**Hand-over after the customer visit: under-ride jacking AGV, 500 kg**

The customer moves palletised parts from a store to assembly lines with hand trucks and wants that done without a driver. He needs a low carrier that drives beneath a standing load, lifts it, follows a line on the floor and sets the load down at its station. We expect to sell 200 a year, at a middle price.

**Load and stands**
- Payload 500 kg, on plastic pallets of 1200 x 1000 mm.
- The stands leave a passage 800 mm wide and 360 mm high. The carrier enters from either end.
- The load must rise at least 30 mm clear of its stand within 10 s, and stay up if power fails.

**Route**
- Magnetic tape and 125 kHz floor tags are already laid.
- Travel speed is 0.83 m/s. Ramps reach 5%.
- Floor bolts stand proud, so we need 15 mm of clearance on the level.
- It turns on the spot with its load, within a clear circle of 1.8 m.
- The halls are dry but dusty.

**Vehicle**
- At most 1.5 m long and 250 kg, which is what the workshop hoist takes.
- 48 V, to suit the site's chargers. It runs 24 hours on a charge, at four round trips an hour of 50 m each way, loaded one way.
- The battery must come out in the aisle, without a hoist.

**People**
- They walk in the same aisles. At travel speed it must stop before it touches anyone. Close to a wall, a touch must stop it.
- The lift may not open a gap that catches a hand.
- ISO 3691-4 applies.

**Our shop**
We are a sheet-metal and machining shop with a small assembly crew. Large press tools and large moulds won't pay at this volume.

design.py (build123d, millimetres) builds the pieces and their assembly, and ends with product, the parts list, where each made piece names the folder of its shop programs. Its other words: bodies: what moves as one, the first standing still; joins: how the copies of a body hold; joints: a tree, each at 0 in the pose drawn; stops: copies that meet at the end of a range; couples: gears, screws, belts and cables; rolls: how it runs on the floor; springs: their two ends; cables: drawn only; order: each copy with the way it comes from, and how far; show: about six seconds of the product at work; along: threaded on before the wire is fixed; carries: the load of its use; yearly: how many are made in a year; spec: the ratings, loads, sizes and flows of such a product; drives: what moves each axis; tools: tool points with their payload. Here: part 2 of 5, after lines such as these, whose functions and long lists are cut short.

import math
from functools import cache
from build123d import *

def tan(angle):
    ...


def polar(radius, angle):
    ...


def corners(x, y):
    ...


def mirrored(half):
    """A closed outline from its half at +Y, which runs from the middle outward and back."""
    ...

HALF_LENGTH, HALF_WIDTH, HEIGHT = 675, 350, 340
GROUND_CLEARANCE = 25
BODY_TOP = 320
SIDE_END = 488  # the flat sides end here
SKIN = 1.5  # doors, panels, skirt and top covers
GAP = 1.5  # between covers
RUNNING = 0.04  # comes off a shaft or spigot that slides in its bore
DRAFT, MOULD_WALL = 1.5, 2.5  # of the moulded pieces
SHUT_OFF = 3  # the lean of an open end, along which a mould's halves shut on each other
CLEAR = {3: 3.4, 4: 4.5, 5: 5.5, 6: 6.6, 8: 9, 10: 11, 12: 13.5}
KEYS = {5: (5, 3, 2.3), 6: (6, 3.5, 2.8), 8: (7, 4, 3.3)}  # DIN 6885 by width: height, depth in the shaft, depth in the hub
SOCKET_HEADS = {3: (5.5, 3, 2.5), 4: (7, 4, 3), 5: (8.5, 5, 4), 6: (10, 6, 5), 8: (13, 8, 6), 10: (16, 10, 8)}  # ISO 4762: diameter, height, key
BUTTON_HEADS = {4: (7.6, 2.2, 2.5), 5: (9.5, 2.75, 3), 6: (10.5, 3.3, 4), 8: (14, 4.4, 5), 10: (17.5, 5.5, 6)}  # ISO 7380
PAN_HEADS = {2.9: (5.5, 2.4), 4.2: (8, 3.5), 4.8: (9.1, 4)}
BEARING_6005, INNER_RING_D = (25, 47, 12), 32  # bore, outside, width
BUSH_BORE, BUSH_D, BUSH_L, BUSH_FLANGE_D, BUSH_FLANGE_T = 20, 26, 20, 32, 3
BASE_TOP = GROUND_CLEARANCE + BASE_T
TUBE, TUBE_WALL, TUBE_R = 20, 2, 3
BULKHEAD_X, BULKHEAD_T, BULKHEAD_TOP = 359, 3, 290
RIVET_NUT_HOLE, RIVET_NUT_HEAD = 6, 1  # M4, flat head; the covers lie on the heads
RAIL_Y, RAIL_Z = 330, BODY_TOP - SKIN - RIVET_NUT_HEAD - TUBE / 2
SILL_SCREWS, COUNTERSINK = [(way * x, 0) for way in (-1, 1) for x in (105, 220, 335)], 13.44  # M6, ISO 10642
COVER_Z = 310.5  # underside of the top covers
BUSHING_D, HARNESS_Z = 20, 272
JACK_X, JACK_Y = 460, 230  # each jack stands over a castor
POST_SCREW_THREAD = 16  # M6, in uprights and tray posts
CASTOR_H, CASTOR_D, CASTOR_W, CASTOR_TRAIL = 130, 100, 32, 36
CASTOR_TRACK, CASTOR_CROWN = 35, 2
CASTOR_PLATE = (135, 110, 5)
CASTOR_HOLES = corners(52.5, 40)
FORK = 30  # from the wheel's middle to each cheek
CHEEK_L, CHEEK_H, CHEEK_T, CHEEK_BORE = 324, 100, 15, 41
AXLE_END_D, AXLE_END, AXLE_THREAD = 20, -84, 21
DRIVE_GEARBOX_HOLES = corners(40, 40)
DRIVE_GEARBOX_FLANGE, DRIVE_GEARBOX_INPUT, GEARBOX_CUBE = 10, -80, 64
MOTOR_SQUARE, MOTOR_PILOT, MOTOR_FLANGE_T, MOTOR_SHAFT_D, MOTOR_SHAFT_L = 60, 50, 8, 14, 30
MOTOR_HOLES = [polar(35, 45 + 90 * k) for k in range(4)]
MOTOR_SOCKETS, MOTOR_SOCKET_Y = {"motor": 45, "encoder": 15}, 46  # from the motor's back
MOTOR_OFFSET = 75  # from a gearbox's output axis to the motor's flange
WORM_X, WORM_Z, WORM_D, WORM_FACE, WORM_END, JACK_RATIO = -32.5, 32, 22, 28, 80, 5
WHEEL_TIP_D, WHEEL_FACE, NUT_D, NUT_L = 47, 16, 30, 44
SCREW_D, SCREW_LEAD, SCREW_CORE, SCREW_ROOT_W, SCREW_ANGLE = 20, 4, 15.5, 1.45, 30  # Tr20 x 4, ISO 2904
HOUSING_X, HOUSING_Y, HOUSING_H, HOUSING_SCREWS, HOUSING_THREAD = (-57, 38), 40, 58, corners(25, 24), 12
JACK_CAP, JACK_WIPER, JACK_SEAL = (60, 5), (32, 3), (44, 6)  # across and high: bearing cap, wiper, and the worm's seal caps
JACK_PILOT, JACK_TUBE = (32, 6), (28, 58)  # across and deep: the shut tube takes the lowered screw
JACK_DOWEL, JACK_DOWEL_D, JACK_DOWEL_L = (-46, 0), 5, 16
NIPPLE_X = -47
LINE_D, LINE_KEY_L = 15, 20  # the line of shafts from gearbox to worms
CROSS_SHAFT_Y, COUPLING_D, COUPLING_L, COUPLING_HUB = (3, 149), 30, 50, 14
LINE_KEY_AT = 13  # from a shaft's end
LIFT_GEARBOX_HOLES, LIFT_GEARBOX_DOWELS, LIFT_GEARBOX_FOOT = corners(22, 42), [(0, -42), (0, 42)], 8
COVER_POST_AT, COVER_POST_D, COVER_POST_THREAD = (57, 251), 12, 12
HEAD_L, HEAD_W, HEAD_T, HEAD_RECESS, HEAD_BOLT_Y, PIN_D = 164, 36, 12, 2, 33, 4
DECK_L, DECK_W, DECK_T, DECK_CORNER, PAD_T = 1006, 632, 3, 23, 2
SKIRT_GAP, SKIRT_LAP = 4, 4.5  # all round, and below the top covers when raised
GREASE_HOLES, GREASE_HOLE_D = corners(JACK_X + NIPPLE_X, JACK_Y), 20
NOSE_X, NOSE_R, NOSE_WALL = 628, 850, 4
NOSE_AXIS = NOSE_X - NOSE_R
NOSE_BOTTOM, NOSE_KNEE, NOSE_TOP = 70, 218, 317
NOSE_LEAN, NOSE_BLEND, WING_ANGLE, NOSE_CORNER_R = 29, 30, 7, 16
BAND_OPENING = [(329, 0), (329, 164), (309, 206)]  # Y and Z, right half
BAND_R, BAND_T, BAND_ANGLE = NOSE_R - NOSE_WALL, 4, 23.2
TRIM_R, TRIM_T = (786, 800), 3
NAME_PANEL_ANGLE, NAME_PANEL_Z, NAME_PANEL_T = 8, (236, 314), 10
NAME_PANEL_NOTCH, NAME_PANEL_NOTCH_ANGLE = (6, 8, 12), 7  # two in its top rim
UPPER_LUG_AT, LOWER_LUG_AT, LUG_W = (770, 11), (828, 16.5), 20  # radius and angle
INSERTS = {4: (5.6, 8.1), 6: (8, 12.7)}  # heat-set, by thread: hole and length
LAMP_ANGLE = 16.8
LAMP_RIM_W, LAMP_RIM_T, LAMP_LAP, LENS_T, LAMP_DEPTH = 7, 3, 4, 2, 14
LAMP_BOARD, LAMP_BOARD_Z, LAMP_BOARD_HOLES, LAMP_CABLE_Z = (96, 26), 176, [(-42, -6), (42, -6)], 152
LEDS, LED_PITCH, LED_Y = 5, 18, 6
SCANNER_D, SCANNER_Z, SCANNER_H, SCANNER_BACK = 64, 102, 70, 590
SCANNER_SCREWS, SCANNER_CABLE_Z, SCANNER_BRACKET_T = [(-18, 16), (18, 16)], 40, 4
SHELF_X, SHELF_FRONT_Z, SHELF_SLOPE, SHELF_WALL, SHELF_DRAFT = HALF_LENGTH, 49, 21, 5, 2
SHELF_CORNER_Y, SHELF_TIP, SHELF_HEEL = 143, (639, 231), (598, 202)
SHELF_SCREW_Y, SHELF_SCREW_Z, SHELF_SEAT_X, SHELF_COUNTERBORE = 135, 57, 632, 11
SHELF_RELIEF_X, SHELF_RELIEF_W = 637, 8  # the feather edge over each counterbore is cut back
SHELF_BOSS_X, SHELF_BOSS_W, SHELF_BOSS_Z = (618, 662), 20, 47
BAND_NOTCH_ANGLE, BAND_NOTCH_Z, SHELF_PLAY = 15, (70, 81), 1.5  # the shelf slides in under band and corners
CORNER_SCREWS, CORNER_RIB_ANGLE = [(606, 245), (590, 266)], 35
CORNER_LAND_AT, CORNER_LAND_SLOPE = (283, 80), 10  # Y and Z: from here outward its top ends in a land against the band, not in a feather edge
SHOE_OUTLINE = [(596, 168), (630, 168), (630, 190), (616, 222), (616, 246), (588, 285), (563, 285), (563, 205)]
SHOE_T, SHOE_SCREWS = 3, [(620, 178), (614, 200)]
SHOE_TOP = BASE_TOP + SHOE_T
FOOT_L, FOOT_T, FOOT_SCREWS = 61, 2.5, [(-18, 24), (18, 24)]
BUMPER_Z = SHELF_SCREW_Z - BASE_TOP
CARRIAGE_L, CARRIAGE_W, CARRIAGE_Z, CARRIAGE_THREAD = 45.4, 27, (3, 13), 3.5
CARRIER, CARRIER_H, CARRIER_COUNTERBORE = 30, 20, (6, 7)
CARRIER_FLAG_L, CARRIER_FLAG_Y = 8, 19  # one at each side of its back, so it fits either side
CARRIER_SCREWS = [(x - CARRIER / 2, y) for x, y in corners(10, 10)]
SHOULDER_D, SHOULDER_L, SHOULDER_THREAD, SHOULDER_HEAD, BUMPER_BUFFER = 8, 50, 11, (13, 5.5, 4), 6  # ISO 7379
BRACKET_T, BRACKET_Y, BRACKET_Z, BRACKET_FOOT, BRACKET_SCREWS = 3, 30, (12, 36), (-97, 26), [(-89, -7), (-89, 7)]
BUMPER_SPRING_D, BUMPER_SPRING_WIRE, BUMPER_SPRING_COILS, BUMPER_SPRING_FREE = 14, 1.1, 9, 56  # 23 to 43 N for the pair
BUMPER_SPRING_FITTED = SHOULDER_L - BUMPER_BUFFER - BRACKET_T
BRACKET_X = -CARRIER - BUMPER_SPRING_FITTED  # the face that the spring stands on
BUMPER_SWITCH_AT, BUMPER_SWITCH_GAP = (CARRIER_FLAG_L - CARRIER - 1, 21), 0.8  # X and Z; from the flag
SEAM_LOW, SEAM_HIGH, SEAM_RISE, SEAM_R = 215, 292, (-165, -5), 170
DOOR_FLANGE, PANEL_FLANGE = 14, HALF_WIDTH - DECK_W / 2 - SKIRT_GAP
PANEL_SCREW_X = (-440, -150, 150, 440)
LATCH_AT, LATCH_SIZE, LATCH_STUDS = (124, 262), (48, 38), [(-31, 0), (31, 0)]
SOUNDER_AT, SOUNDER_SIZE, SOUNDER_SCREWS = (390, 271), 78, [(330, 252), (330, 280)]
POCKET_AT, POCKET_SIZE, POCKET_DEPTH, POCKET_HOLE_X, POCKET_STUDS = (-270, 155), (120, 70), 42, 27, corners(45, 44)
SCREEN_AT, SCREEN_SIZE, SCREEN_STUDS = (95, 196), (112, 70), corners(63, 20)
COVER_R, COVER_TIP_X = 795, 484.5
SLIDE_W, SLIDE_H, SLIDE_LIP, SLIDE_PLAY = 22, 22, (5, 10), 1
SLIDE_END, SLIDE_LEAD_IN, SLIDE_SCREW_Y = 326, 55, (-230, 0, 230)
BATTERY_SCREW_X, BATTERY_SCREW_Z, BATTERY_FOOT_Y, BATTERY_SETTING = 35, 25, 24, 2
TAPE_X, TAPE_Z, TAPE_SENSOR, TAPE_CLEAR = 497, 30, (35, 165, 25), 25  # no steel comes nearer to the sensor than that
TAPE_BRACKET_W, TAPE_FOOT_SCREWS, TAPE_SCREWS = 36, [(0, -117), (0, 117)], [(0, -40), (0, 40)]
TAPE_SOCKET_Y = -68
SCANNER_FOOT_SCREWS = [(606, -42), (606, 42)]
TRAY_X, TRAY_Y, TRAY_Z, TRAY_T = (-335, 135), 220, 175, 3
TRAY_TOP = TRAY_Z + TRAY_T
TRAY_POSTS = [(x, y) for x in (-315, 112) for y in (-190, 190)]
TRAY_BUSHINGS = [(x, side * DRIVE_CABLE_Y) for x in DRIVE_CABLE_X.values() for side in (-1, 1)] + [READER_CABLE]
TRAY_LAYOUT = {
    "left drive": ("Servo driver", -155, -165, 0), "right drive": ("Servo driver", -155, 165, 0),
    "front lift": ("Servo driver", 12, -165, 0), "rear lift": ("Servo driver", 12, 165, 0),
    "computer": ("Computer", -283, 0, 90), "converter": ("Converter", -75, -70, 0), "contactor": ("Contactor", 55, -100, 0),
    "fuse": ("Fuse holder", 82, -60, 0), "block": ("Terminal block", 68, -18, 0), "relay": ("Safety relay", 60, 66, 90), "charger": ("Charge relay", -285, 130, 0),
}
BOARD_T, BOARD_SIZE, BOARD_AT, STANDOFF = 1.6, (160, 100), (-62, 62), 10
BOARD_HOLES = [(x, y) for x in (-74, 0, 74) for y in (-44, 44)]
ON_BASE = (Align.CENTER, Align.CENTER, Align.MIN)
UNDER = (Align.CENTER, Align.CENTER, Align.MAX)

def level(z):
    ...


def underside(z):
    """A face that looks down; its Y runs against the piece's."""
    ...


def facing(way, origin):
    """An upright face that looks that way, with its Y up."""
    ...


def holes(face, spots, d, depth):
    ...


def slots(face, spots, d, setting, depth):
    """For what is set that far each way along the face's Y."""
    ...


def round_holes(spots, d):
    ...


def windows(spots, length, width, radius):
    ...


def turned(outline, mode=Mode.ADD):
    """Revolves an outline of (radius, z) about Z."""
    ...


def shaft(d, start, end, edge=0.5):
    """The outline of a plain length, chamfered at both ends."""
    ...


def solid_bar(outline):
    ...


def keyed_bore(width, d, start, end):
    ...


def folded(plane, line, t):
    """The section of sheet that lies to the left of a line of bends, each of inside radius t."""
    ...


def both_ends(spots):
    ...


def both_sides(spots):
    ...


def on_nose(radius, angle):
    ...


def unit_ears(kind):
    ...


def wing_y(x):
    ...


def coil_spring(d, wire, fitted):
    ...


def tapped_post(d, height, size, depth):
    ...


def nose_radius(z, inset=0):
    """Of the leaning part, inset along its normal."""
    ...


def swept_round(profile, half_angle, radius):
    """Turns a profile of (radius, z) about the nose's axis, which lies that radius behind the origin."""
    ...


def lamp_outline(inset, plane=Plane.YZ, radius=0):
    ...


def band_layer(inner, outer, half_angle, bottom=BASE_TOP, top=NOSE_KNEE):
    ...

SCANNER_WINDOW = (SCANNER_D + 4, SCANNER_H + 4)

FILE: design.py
def band_notch(half_width):
    """All below its arched top, across the band and up."""
    middle, ends = BAND_NOTCH_Z
    with BuildSketch() as notch:
        with BuildLine():
            arch = ThreePointArc((-half_width, ends), (0, middle), (half_width, ends))
            Polyline(arch @ 1, (half_width, 0), (-half_width, 0), arch @ 0)
        make_face()
    return notch.sketch


def make_band():
    """The origin lies under the middle of its face."""
    with BuildPart(mode=Mode.PRIVATE) as lamp:
        extrude(Pos(-BAND_R, 0) * Rot(0, 0, LAMP_ANGLE) * Pos(BAND_R, 0) * lamp_outline(LAMP_LAP), 15, both=True)
    with BuildPart(mode=Mode.PRIVATE) as notch:
        band_layer(BAND_R - 2 * BAND_T, BAND_R + BAND_T, BAND_NOTCH_ANGLE)
        extrude(Plane.YZ * band_notch(polar(BAND_R + BAND_T, BAND_NOTCH_ANGLE)[1]), 50, both=True, mode=Mode.INTERSECT)
    with BuildPart() as band:
        band_layer(BAND_R - BAND_T, BAND_R, BAND_ANGLE, SHOE_TOP)
        add([lamp.part, lamp.part.mirror(Plane.XZ), notch.part], mode=Mode.SUBTRACT)
        with BuildSketch(Plane.YZ):
            with Locations((0, SCANNER_Z + SCANNER_H / 2)):
                RectangleRounded(*SCANNER_WINDOW, 2)
        extrude(amount=15, both=True, mode=Mode.SUBTRACT)
    return band.part


def make_nose_trim():
    with BuildPart() as trim:
        with BuildSketch() as outline:
            with Locations((NOSE_AXIS, 0)):
                Circle(TRIM_R[1])
                Circle(TRIM_R[0], mode=Mode.SUBTRACT)
            Polygon(*mirrored([(x, wing_y(x) - 4) for x in (SIDE_END + GAP, HALF_LENGTH)]), align=None, mode=Mode.INTERSECT)
            fillet(outline.vertices(), 2)
        extrude(amount=TRIM_T)
    return trim.part


def name_panel_body(inset):
    """A bevelled pad on the nose. With an inset it is the hollow, and runs on into the nose."""
    low, high = (Vector(nose_radius(z), z) for z in NAME_PANEL_Z)
    out, up = Vector(polar(1, NOSE_LEAN)), (high - low).normalized()
    face, half = out * (NAME_PANEL_T - inset), low.X * math.sin(math.radians(NAME_PANEL_ANGLE)) - inset
    sunk = out * bool(inset)
    with BuildPart() as body:
        swept_round([low + up * inset - sunk, low + face + up * (5 + 0.7 * inset), high + face - up * (5 + 0.7 * inset), high - up * inset - sunk], NAME_PANEL_ANGLE + 1, 0)
        with BuildSketch():
            Polygon(*mirrored([(low.X + 20, half - 6), (high.X - 20, half)]), align=None)
        extrude(amount=NOSE_TOP, mode=Mode.INTERSECT)
        if not inset:
            fillet(body.faces().filter_by(GeomType.CONE).sort_by(SortBy.AREA)[-2].edges(), 2.5)
    return body.part


def make_name_panel():
    """The origin lies on the nose's axis."""
    with BuildPart() as panel:
        add(name_panel_body(0))
        add(name_panel_body(MOULD_WALL), mode=Mode.SUBTRACT)
        with Locations(*(Rot(0, 0, side * NAME_PANEL_NOTCH_ANGLE) * Pos(nose_radius(NAME_PANEL_Z[1]), 0, NAME_PANEL_Z[1]) * Rot(0, -NOSE_LEAN, 0) for side in (-1, 1))):
            Box(*NAME_PANEL_NOTCH, mode=Mode.SUBTRACT)
    return panel.part


# Blocks that are glued inside the nose, by radius and height: the upper ones hang on a top cover, the lower ones stand on the shoes
GLUE_LINE = 0.05
UPPER_LUG = [(-12, COVER_Z), (-12, COVER_Z - 15), *((nose_radius(z, NOSE_WALL) - UPPER_LUG_AT[0] - GLUE_LINE, z) for z in (COVER_Z - 26, COVER_Z))]
LOWER_LUG = [(-10, 20), (-10, 0), *((BAND_R - BAND_T - LOWER_LUG_AT[0] - back, z) for back, z in ((GLUE_LINE, 0), (GLUE_LINE, 50), (5, 50)))]
INSERT_HOLES = {size: (d, math.ceil(length + 1)) for size, (d, length) in INSERTS.items()}


def insert_holes(face, spots, size):
    d, depth = INSERT_HOLES[size]
    holes(face, spots, d, depth)
    with Locations(*(face.offset(-depth).location * Pos(spot) for spot in spots)):
        Cone(0, d / 2, 0.3 * d, align=UNDER, mode=Mode.SUBTRACT)  # the drill's point


def lug(section, face, size):
    with BuildPart() as block:
        with BuildSketch(Plane.XZ):
            Polygon(*section, align=None)
        extrude(amount=LUG_W / 2, both=True)
        insert_holes(face, [(0, 0)], size)
    return block.part


def make_upper_lug():
    return lug(UPPER_LUG, level(COVER_Z), 4)


def make_lower_lug():
    return lug(LOWER_LUG, underside(0), 6)


def other_hand(part):
    with BuildPart() as twin:
        mirror(part, Plane.XZ)
    return twin.part


@cache
def make_right_lamp_rim():
    with BuildPart() as rim:
        band_layer(BAND_R, BAND_R + LAMP_RIM_T, 8)
        extrude(lamp_outline(0, radius=9), 15, both=True, mode=Mode.INTERSECT)
        extrude(lamp_outline(LAMP_RIM_W, radius=3), 15, both=True, mode=Mode.SUBTRACT)
    return rim.part


def make_left_lamp_rim():
    return other_hand(make_right_lamp_rim())


LENS_INSET = LAMP_LAP + 0.5


@cache
def make_right_lamp_lens():
    with BuildPart() as lens:
        band_layer(BAND_R - LENS_T, BAND_R, 8)
        extrude(lamp_outline(LENS_INSET), 15, both=True, mode=Mode.INTERSECT)
    return lens.part


def make_left_lamp_lens():
    return other_hand(make_right_lamp_lens())


LAMP_FLOOR = MOULD_WALL - LAMP_DEPTH
LAMP_BOARD_X, LAMP_BOSS_H = -LAMP_DEPTH - BOARD_T, 6  # the board is screwed on from behind, and shines through a window


def lamp_tub(inset):
    with BuildPart() as tub:
        extrude(lamp_outline(inset, radius=9 - inset), inset - LAMP_DEPTH, taper=DRAFT)
        fillet(tub.faces().sort_by(Axis.X)[0].edges(), MOULD_WALL + 1 - inset)
    return tub.part


def behind_band():
    return Pos(-BAND_R, 0) * Solid.make_cylinder(BAND_R - BAND_T, BODY_TOP).rotate(Axis.Z, 180)


@cache
def make_right_lamp_housing():
    floor = Plane.YZ.offset(LAMP_FLOOR).shift_origin((LAMP_FLOOR, 0, LAMP_BOARD_Z))
    with BuildPart() as housing:
        add(lamp_tub(0))
        add(lamp_tub(MOULD_WALL), mode=Mode.SUBTRACT)
        add(behind_band(), mode=Mode.INTERSECT)
        with BuildSketch(floor):
            with Locations(*LAMP_BOARD_HOLES):
                Circle(3.2)
        extrude(amount=LAMP_BOSS_H, taper=DRAFT)
        holes(floor.offset(LAMP_BOSS_H), LAMP_BOARD_HOLES, 2.3, LAMP_BOSS_H + MOULD_WALL)
        with BuildSketch(floor):
            with Locations((0, LED_Y)):
                RectangleRounded(LEDS * LED_PITCH - 8, 9, 2)
                RectangleRounded(14, LAMP_BOARD_Z + LED_Y - LAMP_CABLE_Z + 5, 2, align=(Align.CENTER, Align.MAX))  # socket and lead
        extrude(amount=-MOULD_WALL, mode=Mode.SUBTRACT)
    return housing.part


def make_left_lamp_housing():
    return other_hand(make_right_lamp_housing())


def make_lamp_board():
    with BuildPart() as board:
        with BuildSketch():
            RectangleRounded(*LAMP_BOARD, 3)
            round_holes(LAMP_BOARD_HOLES, 3.2)
        extrude(amount=BOARD_T)
    return board.part


def shelf_z(x):
    return SHELF_FRONT_Z + (SHELF_X - x) * tan(SHELF_SLOPE)


def shelf_body(inset):
    """Three facets on a drafted skirt."""
    corner, heel, tip = Vector(SHELF_X, SHELF_CORNER_Y, SHELF_FRONT_Z), Vector(*SHELF_HEEL, shelf_z(SHELF_HEEL[0])), Vector(*SHELF_TIP, SHELF_FRONT_Z)
    normal = (tip - corner).cross(heel - corner).normalized()
    beyond = tip + (tip - corner) * 0.3
    with BuildPart() as body:
        with BuildSketch(level(GROUND_CLEARANCE)):
            Polygon(*mirrored([(SHELF_X, SHELF_CORNER_Y), (beyond.X, beyond.Y), (560, beyond.Y)]), align=None)
            if inset:
                offset(amount=-inset, kind=Kind.INTERSECTION)
        extrude(amount=70, taper=SHELF_DRAFT)
        for side, way in ((1, Vector(polar(1, 90 - SHELF_SLOPE)[0], 0, polar(1, 90 - SHELF_SLOPE)[1])), (1, normal), (-1, Vector(normal.X, -normal.Y, normal.Z))):
            split(bisect_by=Plane((corner.X, side * corner.Y, corner.Z), z_dir=way).offset(-inset), keep=Keep.BOTTOM)
        if inset:
            fillet([edge for edge in body.edges() if edge.center().Z > GROUND_CLEARANCE + 1 and edge.center().X > 600 and abs(edge.center().Y) < SHELF_TIP[1]], 3)
    return body.part


def drafted(point, way, lean=DRAFT):
    """An upright cut that looks that way, and leans back from its foot."""
    return Plane((*point, GROUND_CLEARANCE), z_dir=Vector(way).normalized() + Vector(0, 0, tan(lean)))


SHELF_JOINT = Vector(SHELF_HEEL[1] - SHELF_TIP[1], SHELF_TIP[0] - SHELF_HEEL[0]).normalized()  # looks from the shelf at the right corner


SHELF_SCREWS = [(side * SHELF_SCREW_Y, SHELF_SCREW_Z) for side in (-1, 1)]  # Y and Z
SHELF_BOSS_STOCK = 2


def shelf_casting():
    outside, inside, draft = shelf_body(0), shelf_body(SHELF_WALL), tan(SHELF_DRAFT)
    back, front = SHELF_BOSS_X[0] - SHELF_BOSS_STOCK, SHELF_BOSS_X[1]
    with BuildPart() as shelf:
        with Locations(*(((back + front) / 2, y, SHELF_BOSS_Z) for y, _ in SHELF_SCREWS)):
            Box(front - back, SHELF_BOSS_W, 40, align=ON_BASE)
        add(outside, mode=Mode.INTERSECT)
        add(outside - inside)
        with Locations((NOSE_AXIS, 0, GROUND_CLEARANCE)):
            Cone(BAND_R + GAP + 60 * draft, BAND_R + GAP - 10 * draft, 70, rotation=(0, 0, 180), align=ON_BASE, mode=Mode.SUBTRACT)
        for side in (-1, 1):
            split(bisect_by=drafted((SHELF_TIP[0], side * SHELF_TIP[1]), (SHELF_JOINT.X, side * SHELF_JOINT.Y)), keep=Keep.BOTTOM)
    return shelf.part


def make_shelf():
    """Two level screws hold it on its carriers; their counterbores break out through the slope."""
    front = facing((1, 0, 0), (SHELF_X, 0, 0))
    with BuildPart() as shelf:
        add(shelf_casting())
        with Locations(*((SHELF_BOSS_X[0], y, BASE_TOP + CARRIAGE_Z[1] + 0.5) for y, _ in SHELF_SCREWS)):
            Box(CARRIER, 2 * CARRIER, CARRIER_H, align=(Align.MAX, Align.CENTER, Align.MIN), mode=Mode.SUBTRACT)
        holes(front, SHELF_SCREWS, CLEAR[6], SHELF_X - SHELF_BOSS_X[0])
        holes(front, SHELF_SCREWS, SHELF_COUNTERBORE, SHELF_X - SHELF_SEAT_X)
        with Locations(*((SHELF_RELIEF_X, *spot) for spot in SHELF_SCREWS)):
            Box(SHELF_COUNTERBORE, SHELF_RELIEF_W, SHELF_COUNTERBORE, align=(Align.MIN, Align.CENTER, Align.MIN), mode=Mode.SUBTRACT)
    return shelf.part


def make_bumper_carrier():
    top = level(CARRIAGE_Z[1] + CARRIER_H)
    with BuildPart() as carrier:
        with Locations((-CARRIER / 2, 0, CARRIAGE_Z[1])):
            Box(CARRIER, CARRIER, CARRIER_H, align=ON_BASE)
        with Locations((CARRIER_FLAG_L / 2 - CARRIER, 0, CARRIAGE_Z[1])):
            Box(CARRIER_FLAG_L, 2 * CARRIER_FLAG_Y, CARRIER_H, align=ON_BASE)
        holes(top, CARRIER_SCREWS, CLEAR[3], CARRIER_H)
        holes(top, CARRIER_SCREWS, *CARRIER_COUNTERBORE)
        holes(facing((1, 0, 0), (0, 0, BUMPER_Z)), [(0, 0)], 6, CARRIER)  # M6
    return carrier.part


def make_bumper_bracket():
    """It seats the spring and stops the shoulder screw. Either wing takes the switch, so it fits either side."""
    back, (low, high), (switch_x, switch_z) = BRACKET_X - BRACKET_T, BRACKET_Z, BUMPER_SWITCH_AT
    tip = switch_x + 8
    with BuildPart() as bracket:
        extrude(folded(level(low), [(tip, BRACKET_Y), (back, BRACKET_Y), (back, -BRACKET_Y), (tip, -BRACKET_Y)], BRACKET_T), high - low)
        extrude(folded(Plane.XZ, [(BRACKET_FOOT[0], 0), (BRACKET_X, 0), (BRACKET_X, low)], BRACKET_T), BRACKET_FOOT[1] / 2, both=True)
        with BuildSketch(Plane.XZ):
            Polygon((tip - 30, high), (tip, high - 6), (tip, high), align=None)  # room for the shelf
            with Locations((switch_x, switch_z)):
                Circle(8.5 / 2)
        extrude(amount=BRACKET_Y, both=True, mode=Mode.SUBTRACT)
        holes(facing((1, 0, 0), (BRACKET_X, 0, BUMPER_Z)), [(0, 0)], SHOULDER_D + 1, BRACKET_T)
        holes(level(BRACKET_T), BRACKET_SCREWS, CLEAR[4], BRACKET_T)
    return bracket.part


def make_bumper_spring():
    return coil_spring(BUMPER_SPRING_D, BUMPER_SPRING_WIRE, BUMPER_SPRING_FITTED)


@cache
def corner_body():
    # height, then X of the front at the shelf, half way and at the wing
    rows = [(GROUND_CLEARANCE, 650, 612, 556), (40, 648, 610, 555), (52, 644, 605.5, 554), (64, 631, 596, 552.5), (74, 614, 585, 550.5), (82, 596, 576, 548)]
    with BuildPart() as body:
        for z, inner, middle, outer in rows:
            with BuildSketch(level(z)):
                with BuildLine():
                    front = ThreePointArc((inner, 210), (middle, 280), (outer, 344))
                    Polyline(front @ 1, (520, 344), (520, 180), (inner, 180), front @ 0)
                make_face()
        loft()
    return body.part


def corner_hollow():
    return Pos(-2.4, -1.4, -1.7) * corner_body()


def shelf_passage():
    """The room in which the shelf slides in under the right corner."""
    tip, heel = (Vector(y + SHELF_PLAY / 2, z + SHELF_PLAY / 2) for y, z in ((SHELF_TIP[1], SHELF_FRONT_Z), (SHELF_HEEL[1], shelf_z(SHELF_HEEL[0]))))
    with BuildPart() as passage:
        with BuildSketch(Plane.YZ):
            Polygon((0, 0), (tip.X + tip.Y * tan(SHUT_OFF), 0), tip, heel, (0, heel.Y), align=None)
        extrude(amount=HALF_LENGTH)
    return passage.part


CORNER_WING = drafted((SIDE_END, HALF_WIDTH), polar(1, 90 - WING_ANGLE), SHUT_OFF)  # the right corner's end beside the foot


@cache
def make_right_bumper_corner():
    """A shell, open below and behind, on two bosses. A rib takes a knock from the front to the foot of each."""
    with BuildPart() as corner:
        with BuildSketch(level(SHOE_TOP)):
            with Locations(*(Location(spot, CORNER_RIB_ANGLE) for spot in CORNER_SCREWS)):
                Rectangle(40, 1.6, align=(Align.MIN, Align.CENTER))
        extrude(amount=50, taper=-0.6)
        with Locations(*((x, y, SHOE_TOP) for x, y in CORNER_SCREWS)):
            Cone(4.5, 4.5 + 50 * tan(1), 50, align=ON_BASE)
            Cone(2.05, 2.05 - 50 * tan(0.6), 50, align=ON_BASE, mode=Mode.SUBTRACT)
        add(corner_hollow(), mode=Mode.INTERSECT)
        add(corner_body() - corner_hollow())
        joint = Vector(SHELF_TIP) + SHELF_JOINT * GAP / 2
        land = Plane((0, *CORNER_LAND_AT), z_dir=(0, tan(CORNER_LAND_SLOPE), 1))
        for cut in (drafted((joint.X, joint.Y), -SHELF_JOINT), drafted((SIDE_END + GAP + FOOT_L + 0.5, 0), (-1, 0)), CORNER_WING, land):
            split(bisect_by=cut, keep=Keep.BOTTOM)
        with Locations((NOSE_AXIS, 0, GROUND_CLEARANCE)):
            Cone(BAND_R + 0.3, BAND_R + 0.3 + 60 * tan(DRAFT), 60, rotation=(0, 0, 180), align=ON_BASE, mode=Mode.SUBTRACT)
        with BuildSketch(level(NOSE_BOTTOM - 1)):
            with Locations((NOSE_X, BAND_OPENING[0][0] - 1)):
                Rectangle(200, 30, align=(Align.CENTER, Align.MIN))
        extrude(amount=20, taper=-2 * DRAFT, mode=Mode.SUBTRACT)  # under the nose's wing
        add(shelf_passage(), mode=Mode.SUBTRACT)
    return corner.part


def make_left_bumper_corner():
    return other_hand(make_right_bumper_corner())


def make_nose_shoe():
    """It ties a corner to the nose, and both to the base plate. Turned over, it fits the other side."""
    with BuildPart() as shoe:
        with BuildSketch() as outline:
            Polygon(*SHOE_OUTLINE, align=None)
            fillet(outline.vertices(), 3)
            round_holes(SHOE_SCREWS + [on_nose(*LOWER_LUG_AT)], CLEAR[6])
            round_holes(CORNER_SCREWS, CLEAR[5])
        extrude(amount=SHOE_T)
    return shoe.part


def make_corner_foot():
    with BuildPart() as foot:
        extrude(folded(Plane.YZ, [(0, NOSE_BOTTOM - GAP - GROUND_CLEARANCE), (0, -FOOT_T), (32, -FOOT_T)], FOOT_T), FOOT_L / 2, both=True)
        holes(level(0), FOOT_SCREWS, CLEAR[5], FOOT_T)
    return foot.part


def make_scanner_bracket():
    """The origin lies on the base plate, in the face that the scanner is screwed to."""
    face, t = facing((1, 0, 0), (0, 0, SCANNER_Z - BASE_TOP)), SCANNER_BRACKET_T
    with BuildPart() as bracket:
        extrude(folded(Plane.XZ, [(-t, SCANNER_Z + 55 - BASE_TOP), (-t, 0), (25, 0)], t), 52, both=True)
        with BuildSketch(Plane.YZ.offset(-t)):
            for side in (-1, 1):
                Polygon((side * 52, 25), (side * 52, 130), (side * 28, 130), (side * 28, 70), align=None)
        extrude(amount=t, mode=Mode.SUBTRACT)
        holes(level(t), [(x - SCANNER_BACK, y) for x, y in SCANNER_FOOT_SCREWS], CLEAR[6], t)
        holes(face, SCANNER_SCREWS, CLEAR[4], t)
        holes(face, [(0, SCANNER_CABLE_Z)], 14, t)
    return bracket.part


# Sides and top. Doors and panels are drawn for the left side, with the outer face at Y = 0.


def seam(shift):
    """All that lies below the seam, moved up by shift."""
    with BuildSketch(Plane.XZ) as below:
        Polygon((-HALF_LENGTH, 0), (HALF_LENGTH, 0), (HALF_LENGTH, SEAM_HIGH), (SEAM_RISE[1], SEAM_HIGH), (SEAM_RISE[0], SEAM_LOW), (-HALF_LENGTH, SEAM_LOW), align=None)
        fillet(below.vertices().filter_by(lambda v: v.X in SEAM_RISE), SEAM_R)
        offset(amount=shift, kind=Kind.INTERSECTION)
    return below.sketch


def cut_outs(spots, size, radius=3):
    with BuildSketch(Plane.XZ) as cut:
        with Locations(*spots):
            RectangleRounded(*(length + 1 for length in size), radius)
    extrude(cut.sketch, -SKIN, mode=Mode.SUBTRACT)


def door():
    with BuildPart() as sheet:
        extrude(folded(level(GROUND_CLEARANCE), [(-SIDE_END, DOOR_FLANGE), (-SIDE_END, 0), (SIDE_END, 0), (SIDE_END, DOOR_FLANGE)], SKIN), BODY_TOP)
        extrude(seam(-GAP / 2), -2 * DOOR_FLANGE, mode=Mode.INTERSECT)
        cut_outs([LATCH_AT], LATCH_SIZE)
    return sheet.part


def make_left_door():
    with BuildPart() as sheet:
        add(door())
        cut_outs([SOUNDER_AT], (SOUNDER_SIZE, SOUNDER_SIZE))
    return sheet.part


def make_right_door():
    with BuildPart() as sheet:
        add(door())
        cut_outs([POCKET_AT], POCKET_SIZE, 6.5)
        cut_outs([SCREEN_AT], SCREEN_SIZE)
    return other_hand(sheet.part)


def upper_panel():
    with BuildPart() as sheet:
        extrude(folded(Plane.YZ, [(PANEL_FLANGE, BODY_TOP), (0, BODY_TOP), (0, SEAM_LOW - GAP)], SKIN), SIDE_END, both=True)
        extrude(seam(GAP / 2), -SKIN, mode=Mode.SUBTRACT)
        holes(level(BODY_TOP), [(x, HALF_WIDTH - RAIL_Y) for x in PANEL_SCREW_X], 5, SKIN)
    return sheet.part


def make_left_upper_panel():
    with BuildPart() as sheet:
        add(upper_panel())
        cut_outs([SOUNDER_AT], (SOUNDER_SIZE, SOUNDER_SIZE))
    return sheet.part


def make_right_upper_panel():
    return other_hand(upper_panel())


HOOK_DROP, HOOK_FLARE = 8, 35


def make_door_hook():
    """Spot welded inside a door, it hangs over the sill; its flared lip lets the door tilt out. The origin lies on the sill's outer top edge."""
    with BuildPart() as hook:
        extrude(folded(Plane.YZ, [(0, 25), (0, 0), (TUBE + 1, 0), (TUBE + 1 + HOOK_DROP * tan(HOOK_FLARE), -HOOK_DROP)], SKIN), 25, both=True)
    return hook.part


SOUNDER_FACE_T, SPEAKER_AT, SPEAKER_HOLES = 3, (7, -5), both_ends([(16.5, 16.5)])
SPEAKER_PLACE = Pos(*SPEAKER_AT, -SOUNDER_FACE_T - 7)

def make_sounder_box():
    """Its grille lies at Z = 0, and its thick wall against the rear bulkhead."""
    wall = Plane((BULKHEAD_X + BULKHEAD_T - SOUNDER_AT[0], 0, 0), (0, 0, 1), (-1, 0, 0))
    with BuildPart() as box:
        with BuildSketch():
            RectangleRounded(SOUNDER_SIZE, SOUNDER_SIZE, 3)
            with Locations(SPEAKER_AT):
                with HexLocations(2.5, 7, 6):
                    Circle(1.25, mode=Mode.SUBTRACT)
        extrude(amount=-SOUNDER_FACE_T)
        with BuildSketch(level(-SOUNDER_FACE_T)):
            with Locations((wall.origin.X, SPEAKER_AT[1])):
                Rectangle(60, 52, align=(Align.MIN, Align.CENTER))
            windows([SPEAKER_AT], 44, 46, 3)
        extrude(amount=-28)
        holes(Plane((SPEAKER_AT[0], SPEAKER_AT[1], SPEAKER_PLACE.position.Z - 13), z_dir=(0, 1, 0)), [(0, 0)], 6, SOUNDER_SIZE / 2)  # for the speaker's lead
        with BuildSketch(level(-SOUNDER_FACE_T)):
            with Locations(SPEAKER_AT):
                with Locations(*SPEAKER_HOLES):
                    Circle(3.5)
        extrude(amount=-7)
        holes(underside(-SOUNDER_FACE_T - 7), [(SPEAKER_AT[0] + x, -SPEAKER_AT[1] - y) for x, y in SPEAKER_HOLES], 2.3, 8)
        holes(wall, [(y - HALF_WIDTH, z - SOUNDER_AT[1]) for y, z in SOUNDER_SCREWS], 3.4, 11.5)
    return box.part


def stud_reliefs(spots):
    """Room for the flanges of the weld studs behind a door whose face lies at Z = 0."""
    holes(level(-SKIN), spots, 6, 1.2)


POCKET_WALL = 3
POCKET_NECK = -SKIN - POCKET_WALL


def pocket_tub(inset):
    with BuildPart() as tub:
        with BuildSketch():
            RectangleRounded(*(length - 2 * inset for length in POCKET_SIZE), 6 - inset)
        extrude(amount=inset - POCKET_DEPTH - POCKET_WALL, taper=DRAFT)
        fillet(tub.faces().sort_by(Axis.Z)[0].edges(), POCKET_WALL + 1 - inset)
    return tub.part


def make_switch_pocket():
    """Its rim lies flush with the door at Z = 0."""
    with BuildPart() as pocket:
        add(pocket_tub(0))
        with BuildSketch(level(-SKIN)):
            RectangleRounded(POCKET_SIZE[0] + 8, POCKET_SIZE[1] + 30, 6)
            round_holes(POCKET_STUDS, CLEAR[4])
        extrude(amount=-POCKET_WALL)
        neck = min(pocket.faces().filter_by(Plane.XY), key=lambda face: abs(face.center().Z - POCKET_NECK))
        fillet(neck.inner_wires().sort_by(SortBy.LENGTH)[-1].edges(), POCKET_WALL / 2)
        add(pocket_tub(POCKET_WALL), mode=Mode.SUBTRACT)
        holes(level(-POCKET_DEPTH), both_ends([(POCKET_HOLE_X, 0)]), 22.4, POCKET_WALL)
        stud_reliefs(POCKET_STUDS)
    return pocket.part


COVER_SCREWS = both_sides([(JACK_X + COVER_POST_AT[0], COVER_POST_AT[1])])


def make_top_cover():
    """It closes the crescent between nose and skirt, and ties the nose's top to the lift beam."""
    x = DECK_L / 2 + SKIRT_GAP
    y = DECK_W / 2 - DECK_CORNER + SKIRT_GAP * tan(22.5)
    half = [(x, 0), (x, y), (COVER_TIP_X, y + x - COVER_TIP_X), *((x, wing_y(x) - 3 * NOSE_WALL) for x in (COVER_TIP_X, HALF_LENGTH))]
    with BuildPart() as cover:
        with BuildSketch():
            Polygon(*mirrored(half), align=None)
            with Locations((NOSE_AXIS, 0)):
                Circle(COVER_R, mode=Mode.INTERSECT)
            round_holes(COVER_SCREWS + both_sides([on_nose(*UPPER_LUG_AT)]), 5)
        extrude(amount=SKIN)
    return cover.part


# Carriers of battery, sensors and electrics


SLIDE_SECTION = [(-SLIDE_W / 2, 0), (SLIDE_W / 2, 0), (SLIDE_W / 2, SLIDE_H + SLIDE_LIP[1]), (SLIDE_W / 2 - SLIDE_LIP[0], SLIDE_H + SLIDE_LIP[1]),
                 (SLIDE_W / 2 - SLIDE_LIP[0], SLIDE_H), (-SLIDE_W / 2, SLIDE_H)]  # X and Z, with the lip at +X


def make_battery_slide():
    """One slanted cut at each end makes a ramp of the seat and a flare of the lip."""
    with BuildPart() as slide:
        with BuildSketch(Plane.XZ):
            Polygon(*SLIDE_SECTION, align=None)
        extrude(amount=SLIDE_END, both=True)
        for end in (-1, 1):
            split(bisect_by=Plane((SLIDE_W / 2, end * SLIDE_END, 0), z_dir=(-tan(SLIDE_LEAD_IN), end, tan(SLIDE_LEAD_IN))), keep=Keep.BOTTOM)
        insert_holes(underside(0), [(0, y) for y in SLIDE_SCREW_Y], 6)
    return slide.part


def make_battery_clamp():
    """The origin lies on the base plate, in the battery's end face."""
    height = SLIDE_H + BATTERY_SCREW_Z
    with BuildPart() as clamp:
        extrude(folded(Plane.YZ, [(0, height + 15), (0, 0), (BATTERY_FOOT_Y + 12, 0)], 3), BATTERY_SCREW_X + 15, both=True)
        slots(level(3), [(x, BATTERY_FOOT_Y) for x in (-BATTERY_SCREW_X, BATTERY_SCREW_X)], CLEAR[6], BATTERY_SETTING, 3)
        slots(facing((0, 1, 0), (0, 3, height)), both_ends([(BATTERY_SCREW_X, 0)]), CLEAR[6], BATTERY_SETTING, 3)
    return clamp.part


TAPE_TOP = TAPE_Z + TAPE_SENSOR[2] - BASE_TOP


def make_tape_bracket():
    half, foot = TAPE_SENSOR[1] / 2 + 6, TAPE_FOOT_SCREWS[1][1] + 7
    with BuildPart() as bracket:
        extrude(folded(Plane.YZ, [(-foot, 0), (-half, 0), (-half, TAPE_TOP), (half, TAPE_TOP), (half, 0), (foot, 0)], 2), TAPE_BRACKET_W / 2, both=True)
        holes(level(2), TAPE_FOOT_SCREWS, CLEAR[4], 2)
        holes(level(TAPE_TOP + 2), TAPE_SCREWS, CLEAR[4], 2)
        holes(level(TAPE_TOP + 2), [(0, TAPE_SOCKET_Y)], 18, 2)
    return bracket.part


def unit_place(name):
    _, x, y, angle = TRAY_LAYOUT[name]
    return Location((x, y, TRAY_TOP), angle)


def make_electrics_tray():
    ears = [tuple((unit_place(name) * Pos(ear)).position)[:2] for name, (kind, *_) in TRAY_LAYOUT.items() for ear in unit_ears(kind)]
    with BuildPart() as tray:
        extrude(folded(Plane.YZ.offset(TRAY_X[0]), [(TRAY_Y, -14), (TRAY_Y, TRAY_T), (-TRAY_Y, TRAY_T), (-TRAY_Y, -14)], TRAY_T), TRAY_X[1] - TRAY_X[0])
        holes(level(TRAY_T), TRAY_POSTS, CLEAR[6], TRAY_T)
        holes(level(TRAY_T), TRAY_BUSHINGS, BUSHING_D, TRAY_T)
        holes(level(TRAY_T), ears, 5.4, TRAY_T)  # self-clinching nuts M4
        holes(level(TRAY_T), [(BOARD_AT[0] + x, BOARD_AT[1] + y) for x, y in BOARD_HOLES], 4.2, TRAY_T)  # self-clinching standoffs M3
    return tray.part


TRAY_POST_D, TRAY_POST_H = 16, TRAY_Z - BASE_TOP


def make_tray_post():
    return tapped_post(TRAY_POST_D, TRAY_POST_H, 6, POST_SCREW_THREAD)


def make_controller_board():
    with BuildPart() as board:
        with BuildSketch():
            RectangleRounded(*BOARD_SIZE, 3)
            round_holes(BOARD_HOLES, 3.2)
        extrude(amount=BOARD_T)
    return board.part


# Standard parts


def hexagon(across_flats, z, height, mode=Mode.ADD):
    with BuildSketch(level(z)) as section:
        RegularPolygon(across_flats / 2, 6, major_radius=False)
    extrude(section.sketch, height, mode=mode)


def ring(bore, d, start, end):
    turned([(bore / 2, start), (d / 2, start), (d / 2, end), (bore / 2, end)])


def make_socket_screw(size, length):
    d, height, key = SOCKET_HEADS[size]
    with BuildPart() as screw:
        turned(solid_bar([*shaft(size, -length, 0)[:2], (size / 2, 0), (d / 2, 0), (d / 2, height)]))
        hexagon(key, height, -0.55 * height, Mode.SUBTRACT)
    return screw.part


def make_button_screw(size, length):
    d, height, key = BUTTON_HEADS[size]
    with BuildPart() as screw:
        turned(solid_bar([*shaft(size, -length, 0)[:2], (size / 2, 0), (d / 2, 0), (d / 2, 0.2 * height), (0.42 * d, 0.6 * height), (0.7 * key, height)]))
        hexagon(key, height, -0.6 * height, Mode.SUBTRACT)
    return screw.part


def make_countersunk_screw():
    with BuildPart() as screw:
        turned(solid_bar([*shaft(6, -25, 0, 0.6)[:2], (3, 3 - COUNTERSINK / 2), (COUNTERSINK / 2, 0)]))
        hexagon(4, 0, -2.2, Mode.SUBTRACT)
    return screw.part


def make_tapping_screw(size, length):
    d, height = PAN_HEADS[size]
    with BuildPart() as screw:
        turned(solid_bar([(0.1 * size, -length), (size / 2, 0.8 * size - length), (size / 2, 0), (d / 2, 0), (d / 2, 0.6 * height), (d / 3, height)]))
        with Locations((0, 0, height)):
            for angle in (0, 90):
                Box(0.55 * d, 0.12 * d, height, rotation=(0, 0, angle), mode=Mode.SUBTRACT)
    return screw.part


def make_shoulder_screw():
    d, height, key = SHOULDER_HEAD
    with BuildPart() as screw:
        turned(solid_bar([*shaft(6, -SHOULDER_L - SHOULDER_THREAD, 0)[:2], (3, -SHOULDER_L), (SHOULDER_D / 2, -SHOULDER_L), (SHOULDER_D / 2, 0), (d / 2, 0), (d / 2, height)]))
        hexagon(key, height, -0.6 * height, Mode.SUBTRACT)
    return screw.part


def make_set_screw():
    with BuildPart() as screw:
        turned(solid_bar([*shaft(5, -6, 0, 0.6)[:2], (2.5, 0)]))
        hexagon(2.5, 0, -3, Mode.SUBTRACT)
    return screw.part


def make_nut(size, across_flats, height, collar=0):
    with BuildPart() as nut:
        hexagon(across_flats, 0, height)
        if collar:
            Cylinder(0.46 * across_flats, height + collar, align=ON_BASE)
        Hole(size / 2)
    return nut.part


def make_ring(bore, d, start, end):
    """Washers, shims, spacers, sleeves, inserts, standoffs and buffers."""
    with BuildPart() as part:
        ring(bore, d, start, end)
    return part.part


def make_insert(size):
    """It fills its hole; the knurl, 0.7 larger, that melts into the plastic is left off"""
    d, length = INSERTS[size]
    return make_ring(size, d, -length, 0)


def make_clinch_nut():
    with BuildPart() as nut:
        ring(4, 5.4, -0.9, 0)
        ring(4, 7.9, 0, 2)
    return nut.part


def make_rivet_nut():
    """It fills its hole; the collar that folds behind the wall is left off"""
    with BuildPart() as nut:
        turned([(2.35, RIVET_NUT_HEAD), (4.5, RIVET_NUT_HEAD), (4.5, 0), (RIVET_NUT_HOLE / 2, 0), *shaft(RIVET_NUT_HOLE, -10, 0, 0.4)[1::-1], (2, -10), (2, -5.5), (2.35, -5.5)])
    return nut.part


def make_weld_stud():
    with BuildPart() as stud:
        turned(solid_bar([(2.75, 0), (2.75, 1), (2, 1), *shaft(4, 0, 10, 0.4)[2:]]))
    return stud.part


def make_dowel(d, length):
    with BuildPart() as pin:
        turned(solid_bar(shaft(d, 0, length, 0.6)))
    return pin.part


def make_spring_pin():
    with BuildPart() as pin:
        ring(PIN_D - 1.6, PIN_D, -HEAD_W / 2, HEAD_W / 2)
        Box(PIN_D, 0.5, HEAD_W, align=(Align.MIN, Align.CENTER, Align.CENTER), mode=Mode.SUBTRACT)
    return pin.part


def make_key(width, length):
    with BuildPart() as key:
        with BuildSketch():
            SlotOverall(length, width)
        extrude(amount=KEYS[width][0])
        chamfer(key.edges().group_by(Axis.Z)[0] + key.edges().group_by(Axis.Z)[-1], 0.3)
    return key.part


def make_eye_bolt():
    with BuildPart() as bolt:
        turned(solid_bar([*shaft(10, -17, 0, 0.9)[:2], (5, 0), (12.5, 0), (12.5, 3.6), (2.8, 8)]))
        with Locations((0, 0, 22.5)):
            Torus(17.5, 5, rotation=(90, 0, 0))
    return bolt.part


GREASE_NIPPLE_D = 6  # thread, major diameter
GREASE_NIPPLE_DEEP = 5.5  # length of the thread
GREASE_NIPPLE_AF = 7  # hexagon, across flats
GREASE_NIPPLE_BODY = 3  # height of the hexagon
GREASE_NIPPLE_ANGLE = 0  # the head's lean from the thread's axis
GREASE_NIPPLE_Z = 3  # height at which the head's axis leaves the thread's
GREASE_NIPPLE_OUT = 0  # along the head's axis to its foot
GREASE_NIPPLE_HEAD = 6.5  # diameter of the head's bead, which the coupler grips


def make_grease_nipple_nipple():
    lean = math.radians(GREASE_NIPPLE_ANGLE)
    along = (math.sin(lean), 0, math.cos(lean))
    with BuildPart() as nipple:
        Cylinder(GREASE_NIPPLE_D / 2, GREASE_NIPPLE_DEEP, align=(Align.CENTER, Align.CENTER, Align.MAX))
        chamfer(nipple.edges().group_by(Axis.Z)[0], 0.6)
        with BuildSketch():
            RegularPolygon(GREASE_NIPPLE_AF / 2, 6, major_radius=False, rotation=30)  # a flat faces +x
        extrude(amount=GREASE_NIPPLE_BODY)
        with BuildSketch(Plane(origin=(0, 0, GREASE_NIPPLE_Z), x_dir=(along[2], 0, -along[0]), z_dir=(0, -1, 0))):  # half the head
            f = GREASE_NIPPLE_OUT
            Polygon((0, 0), (3, 0), (3, f), (2.45, f + 1.4), (2.45, f + 2.8), (GREASE_NIPPLE_HEAD / 2, f + 3.8), (GREASE_NIPPLE_HEAD / 2, f + 4.9), (1.6, f + 7.5), (0, f + 7.5), align=None)
        revolve(axis=Axis((0, 0, GREASE_NIPPLE_Z), along))
        with Locations(Plane(origin=(0, 0, GREASE_NIPPLE_Z), x_dir=(along[2], 0, -along[0]), z_dir=along).offset(GREASE_NIPPLE_OUT + 7.5)):
            Cylinder(1, 1, mode=Mode.SUBTRACT)
            with Locations((0, 0, -0.9)):
                Sphere(0.9)  # the ball that closes it
        with Locations((0, 0, -GREASE_NIPPLE_DEEP)):
            Cylinder(1.25, GREASE_NIPPLE_DEEP + GREASE_NIPPLE_Z, align=(Align.CENTER, Align.CENTER, Align.MIN), mode=Mode.SUBTRACT)
    return nipple.part


def make_inner_ring():
    return make_ring(BEARING_6005[0], INNER_RING_D, 0, BEARING_6005[2])


def make_outer_ring():
    """With its balls and seals, which lie 0.3 behind its faces."""
    bore, d, width = BEARING_6005
    inner, lip = INNER_RING_D / 2 + 0.05, d / 2 - (d - bore) / 6
    with BuildPart() as outer:
        turned([(inner, 0.3), (lip, 0.3), (lip, 0), (d / 2, 0), (d / 2, width), (lip, width), (lip, width - 0.3), (inner, width - 0.3)])
    return outer.part


def make_bush():
    with BuildPart() as bush:
        bottom = BUSH_FLANGE_T - BUSH_L
        turned([(BUSH_BORE / 2, bottom), *shaft(BUSH_D, bottom, 0, 0.6)[:2], (BUSH_D / 2, 0), (BUSH_FLANGE_D / 2, 0), (BUSH_FLANGE_D / 2, BUSH_FLANGE_T),
                (BUSH_BORE / 2 + 0.6, BUSH_FLANGE_T), (BUSH_BORE / 2, BUSH_FLANGE_T - 0.6)])
    return bush.part


def make_cable_bushing():
    """It snaps into a hole in 3 mm sheet."""
    r, barb = BUSHING_D / 2 - 0.05, -BULKHEAD_T - 0.1
    with BuildPart() as bushing:
        turned([(8.5, 1), (9, 1.5), (11.5, 1.5), (11.5, 0), (r, 0), (r, barb), (r + 0.55, barb), (r - 0.4, barb - 4), (8.5, barb - 4)])
        with Locations((0, 0, -0.5)):
            for angle in (0, 90):
                Box(BUSHING_D + 2, 1.5, 8, rotation=(0, 0, angle), align=UNDER, mode=Mode.SUBTRACT)
    return bushing.part


def make_hole_plug():
    """It snaps into the deck, and stays below the pad's face."""
    with BuildPart() as plug:
        add(make_cable_bushing())
        Cylinder(GREASE_HOLE_D / 2 + 2, 1.5, align=ON_BASE)
    return plug.part


# Bought units. A castor's origin lies on the floor, under its swivel.

CASTOR_RACE = CASTOR_H - CASTOR_PLATE[2] - 8


def make_castor_plate():
    with BuildPart() as plate:
        with BuildSketch(level(CASTOR_H)):
            RectangleRounded(*CASTOR_PLATE[:2], 10)
            round_holes(CASTOR_HOLES, CLEAR[10])
        extrude(amount=-CASTOR_PLATE[2])
        ring(20.1, 80, CASTOR_RACE, CASTOR_H - CASTOR_PLATE[2])
    return plate.part


def make_castor_fork():
    inside, crown = CASTOR_TRACK, CASTOR_RACE - 9
    with BuildPart() as fork:
        turned(solid_bar([(inside + 12, crown), (inside + 12, CASTOR_RACE - 0.05), (10, CASTOR_RACE - 0.05), (10, CASTOR_RACE + 7)]))
        for side in (-1, 1):
            with BuildSketch(Plane.XZ.offset(side * inside)) as leg:
                Polygon((-22, crown), (CASTOR_TRAIL - 10, 34), (CASTOR_TRAIL + 18, 34), (CASTOR_TRAIL + 18, 60), (22, crown), align=None)
                fillet(leg.vertices().filter_by(lambda v: v.Y < 40), 12)
            extrude(amount=side * 4)
        with Locations(Location((CASTOR_TRAIL, 0, CASTOR_D / 2), (90, 0, 0))):
            Cylinder(6, 2 * inside + 8)
        for side in (-1, 1):
            with BuildSketch(Plane.XZ.offset(side * (inside + 4))):
                with Locations((CASTOR_TRAIL, CASTOR_D / 2)):
                    RegularPolygon(8, 6, major_radius=False, rotation=30)
            extrude(amount=side * 6)
    return fork.part


def make_castor_wheel():
    shoulder = CASTOR_D / 2 - CASTOR_CROWN
    half = [(6.05, CASTOR_TRACK / 2 - 0.25), (16, CASTOR_TRACK / 2 - 0.25), (18, 5), (36, 5), (38, CASTOR_W / 2), (shoulder, CASTOR_W / 2)]
    with BuildPart() as wheel:
        with BuildSketch(Plane.XZ):
            with BuildLine():
                Polyline(*((r, -z) for r, z in reversed(half)), *half)
                ThreePointArc((shoulder, CASTOR_W / 2), (CASTOR_D / 2, 0), (shoulder, -CASTOR_W / 2))
            make_face()
        revolve(axis=Axis.Z)
    return wheel.part


def room_for(outline):
    """The room in which a revolved outline turns."""
    with BuildPart() as room:
        for play in (-0.05, 0.05):
            turned(solid_bar([(r + 0.05, z + play) for r, z in outline]))
    return room.part


def rotor_outline(length, end):
    r = MOTOR_SHAFT_D / 2
    return [(r, 28 - length), (r, 62 - length), (15, 62 - length), (15, -18), (r, -18), (r, end)]


def make_servo_case(length):
    """Its flange lies at Z = 0 and its sockets look along +Y."""
    with BuildPart() as case:
        with BuildSketch():
            RectangleRounded(MOTOR_SQUARE, MOTOR_SQUARE, 2)
            round_holes(MOTOR_HOLES, CLEAR[5])
        extrude(amount=-MOTOR_FLANGE_T)
        with BuildSketch(level(-MOTOR_FLANGE_T)):
            Rectangle(MOTOR_SQUARE, MOTOR_SQUARE)
            windows(corners(MOTOR_SQUARE / 2, MOTOR_SQUARE / 2), 21, 21, 5)
        extrude(amount=MOTOR_FLANGE_T + 26 - length)  # stator and brake
        turned(solid_bar([(26, -length), (28, 2 - length), (28, 26 - length)]))  # encoder
        Cylinder(MOTOR_PILOT / 2 - RUNNING / 2, 3, align=ON_BASE)
        for back in MOTOR_SOCKETS.values():
            with Locations(facing((0, 1, 0), (0, MOTOR_SOCKET_Y, back - length))):
                Cylinder(8, 22, align=UNDER)
        add(room_for(rotor_outline(length, 4)), mode=Mode.SUBTRACT)
    return case.part


def fitted_key(d, z):
    """The key 5 x 20 that a bought unit's shaft comes with."""
    with BuildSketch(Plane.YZ) as key:
        with Locations((0, z)):
            SlotOverall(20, 5, rotation=90)
    extrude(key.sketch, d / 2 + 2)


def make_servo_rotor(length):
    with BuildPart() as rotor:
        turned(solid_bar(rotor_outline(length, MOTOR_SHAFT_L - 0.5) + [(MOTOR_SHAFT_D / 2 - 0.5, MOTOR_SHAFT_L)]))
        fitted_key(MOTOR_SHAFT_D, MOTOR_SHAFT_L - 12)
    return rotor.part


GEARBOX_SLEEVE_D, GEARBOX_STEM_D, PINION_D, CROWN_D = 24, 25, 11, 55
PINION_Z = (MOTOR_OFFSET - CROWN_D / 2 - 1, MOTOR_OFFSET - GEARBOX_STEM_D / 2 - 0.1)
GEARBOX_INPUT = [(GEARBOX_SLEEVE_D / 2, 4), (GEARBOX_SLEEVE_D / 2, 32), (17, 32), (17, 40), (GEARBOX_SLEEVE_D / 2, 40), (GEARBOX_SLEEVE_D / 2, PINION_Z[0]), *((PINION_D / 2, z) for z in PINION_Z)]
DRIVE_MOTOR_PLACE = Location(Plane((-MOTOR_OFFSET, 0, DRIVE_GEARBOX_INPUT), (0, -1, 0), (1, 0, 0)))
LIFT_MOTOR_PLACE = Pos(0, 0, -MOTOR_OFFSET)


def motor_neck(place):
    """A gearbox's input side, for the motor that stands at that place."""
    with Locations(place):
        Box(MOTOR_SQUARE, MOTOR_SQUARE, 10, align=ON_BASE)
        Cylinder(28, MOTOR_OFFSET - GEARBOX_CUBE / 2, align=ON_BASE)
    face = Plane(place * Rot(180, 0, 0))
    holes(face, [(0, 0)], MOTOR_PILOT, 3.5)
    add(place * room_for([(GEARBOX_SLEEVE_D / 2, 3), *GEARBOX_INPUT[1:-1], (PINION_D / 2, MOTOR_OFFSET)]), mode=Mode.SUBTRACT)
    holes(face, MOTOR_HOLES, 5, 10)


def make_gearbox_input():
    """As it stands on the motor."""
    with BuildPart() as sleeve:
        turned(solid_bar(GEARBOX_INPUT))
        keyed_bore(5, MOTOR_SHAFT_D, 4, MOTOR_SHAFT_L + 2)
    return sleeve.part


def crown(z):
    """The envelope of the wheel that the pinion at that height drives."""
    face = z + PINION_D / 2 + 0.1
    return [(GEARBOX_STEM_D / 2, face), (CROWN_D / 2, face), (CROWN_D / 2, face + 7), (GEARBOX_STEM_D / 2, face + 7)]


DRIVE_OUTPUT = [(GEARBOX_STEM_D / 2, DRIVE_GEARBOX_INPUT - 20), *crown(DRIVE_GEARBOX_INPUT), (GEARBOX_STEM_D / 2, -44), (30, -44), (30, -32), (16, -32), (16, -1)]
LIFT_OUTPUT = [(GEARBOX_STEM_D / 2, -GEARBOX_CUBE / 2 - 2), *crown(0), (GEARBOX_STEM_D / 2, GEARBOX_CUBE / 2 + 2)]


def make_drive_gearbox():
    """Its flange lies at Z = 0, with the output along Z."""
    with BuildPart() as case:
        with BuildSketch():
            RectangleRounded(CHEEK_H, CHEEK_H, 8)
            round_holes(DRIVE_GEARBOX_HOLES, CLEAR[8])
        extrude(amount=-DRIVE_GEARBOX_FLANGE)
        turned(solid_bar([(42, DRIVE_GEARBOX_INPUT + GEARBOX_CUBE / 2), (42, 0), (CHEEK_BORE / 2 - 0.2, 0), (CHEEK_BORE / 2 - 0.2, 2)]))
        with BuildSketch(level(DRIVE_GEARBOX_INPUT)):
            RectangleRounded(GEARBOX_CUBE, GEARBOX_CUBE, 4)
        extrude(amount=GEARBOX_CUBE / 2, both=True)
        motor_neck(DRIVE_MOTOR_PLACE)
        add(room_for(DRIVE_OUTPUT + [(DRIVE_OUTPUT[-1][0], 3)]), mode=Mode.SUBTRACT)
    return case.part


def make_drive_output():
    with BuildPart() as output:
        turned(solid_bar(DRIVE_OUTPUT))
        keyed_bore(6, AXLE_END_D, AXLE_END + FORK + CHEEK_T - 1, 0)
    return output.part


def make_lift_gearbox():
    """About the middle of its hollow output, which runs along Y."""
    with BuildPart() as case:
        with BuildSketch(level(-WORM_Z)):
            RectangleRounded(GEARBOX_CUBE, 100, 4)
            round_holes(LIFT_GEARBOX_HOLES, CLEAR[6])
            round_holes(LIFT_GEARBOX_DOWELS, JACK_DOWEL_D)
        extrude(amount=LIFT_GEARBOX_FOOT)
        with BuildSketch():
            RectangleRounded(GEARBOX_CUBE, GEARBOX_CUBE, 4)
        extrude(amount=GEARBOX_CUBE / 2, both=True)
        motor_neck(LIFT_MOTOR_PLACE)
        add(Rot(-90, 0, 0) * room_for(LIFT_OUTPUT), mode=Mode.SUBTRACT)
    return case.part


def make_lift_output():
    end = LIFT_OUTPUT[-1][1]
    with BuildPart() as output:
        turned(solid_bar(LIFT_OUTPUT))
        keyed_bore(5, LINE_D, CROSS_SHAFT_Y[0], end)
        keyed_bore(5, LINE_D, -end, -CROSS_SHAFT_Y[0])
    return output.part


# The jack's worm and wheel are drawn without their teeth and bearings
WORM_OUTLINE = [(LINE_D / 2, -HOUSING_Y), (LINE_D / 2, -WORM_FACE / 2), (WORM_D / 2, -WORM_FACE / 2), (WORM_D / 2, WORM_FACE / 2), (LINE_D / 2, WORM_FACE / 2), *shaft(LINE_D, 0, WORM_END, 1)[2:]]
WHEEL_OUTLINE = [(NUT_D / 2, -NUT_L / 2), (NUT_D / 2, -WHEEL_FACE / 2), (WHEEL_TIP_D / 2, -WHEEL_FACE / 2), (WHEEL_TIP_D / 2, WHEEL_FACE / 2), (NUT_D / 2, WHEEL_FACE / 2), (NUT_D / 2, NUT_L / 2)]


def make_jack_housing():
    """Shut all round: a wiper above, a tube below and seals on the worm, which goes in from either side. One nipple feeds mesh, bearings and nut."""
    worm = Pos(WORM_X, 0, WORM_Z) * Rot(90, 0, 0)
    with BuildPart() as housing:
        with BuildSketch() as outline:
            with Locations((sum(HOUSING_X) / 2, 0)):
                Rectangle(HOUSING_X[1] - HOUSING_X[0], 2 * HOUSING_Y)
            fillet(outline.vertices(), 6)
        extrude(amount=HOUSING_H)
        with Locations((0, 0, HOUSING_H)):
            Cylinder(JACK_CAP[0] / 2, JACK_CAP[1], align=ON_BASE)
            Cylinder(JACK_WIPER[0] / 2, JACK_CAP[1] + JACK_WIPER[1], align=ON_BASE)
        turned(solid_bar(shaft(JACK_PILOT[0] - RUNNING, -JACK_PILOT[1], 1)))
        Cylinder(JACK_TUBE[0] / 2, JACK_TUBE[1], align=UNDER)
        with Locations(worm):
            Cylinder(JACK_SEAL[0] / 2, 2 * (HOUSING_Y + JACK_SEAL[1]))
        holes(level(2 * HOUSING_H), [(0, 0)], SCREW_D + 0.1, 2 * HOUSING_H + JACK_TUBE[1] - 2)
        add([Pos(0, 0, WORM_Z) * room_for(WHEEL_OUTLINE), *(worm * Rot(flip, 0, 0) * room_for(WORM_OUTLINE) for flip in (0, 180))], mode=Mode.SUBTRACT)
        holes(level(HOUSING_H), [(NIPPLE_X, 0)], 6, 8)
        holes(underside(0), HOUSING_SCREWS, 6, HOUSING_THREAD)
        holes(underside(0), [JACK_DOWEL], JACK_DOWEL_D, JACK_DOWEL_L / 2 + 1)
    return housing.part


def make_worm():
    with BuildPart() as worm:
        turned(solid_bar(WORM_OUTLINE))
        fitted_key(LINE_D, WORM_END - LINE_KEY_AT)
    return worm.part


def make_worm_wheel():
    """Its throat wraps the worm, and its bore is the screw's nut."""
    with BuildPart() as wheel:
        turned(solid_bar(WHEEL_OUTLINE))
        Torus(-WORM_X, WORM_D / 2 + 0.1, mode=Mode.SUBTRACT)
        Hole(SCREW_D / 2 + 0.05)
    return wheel.part
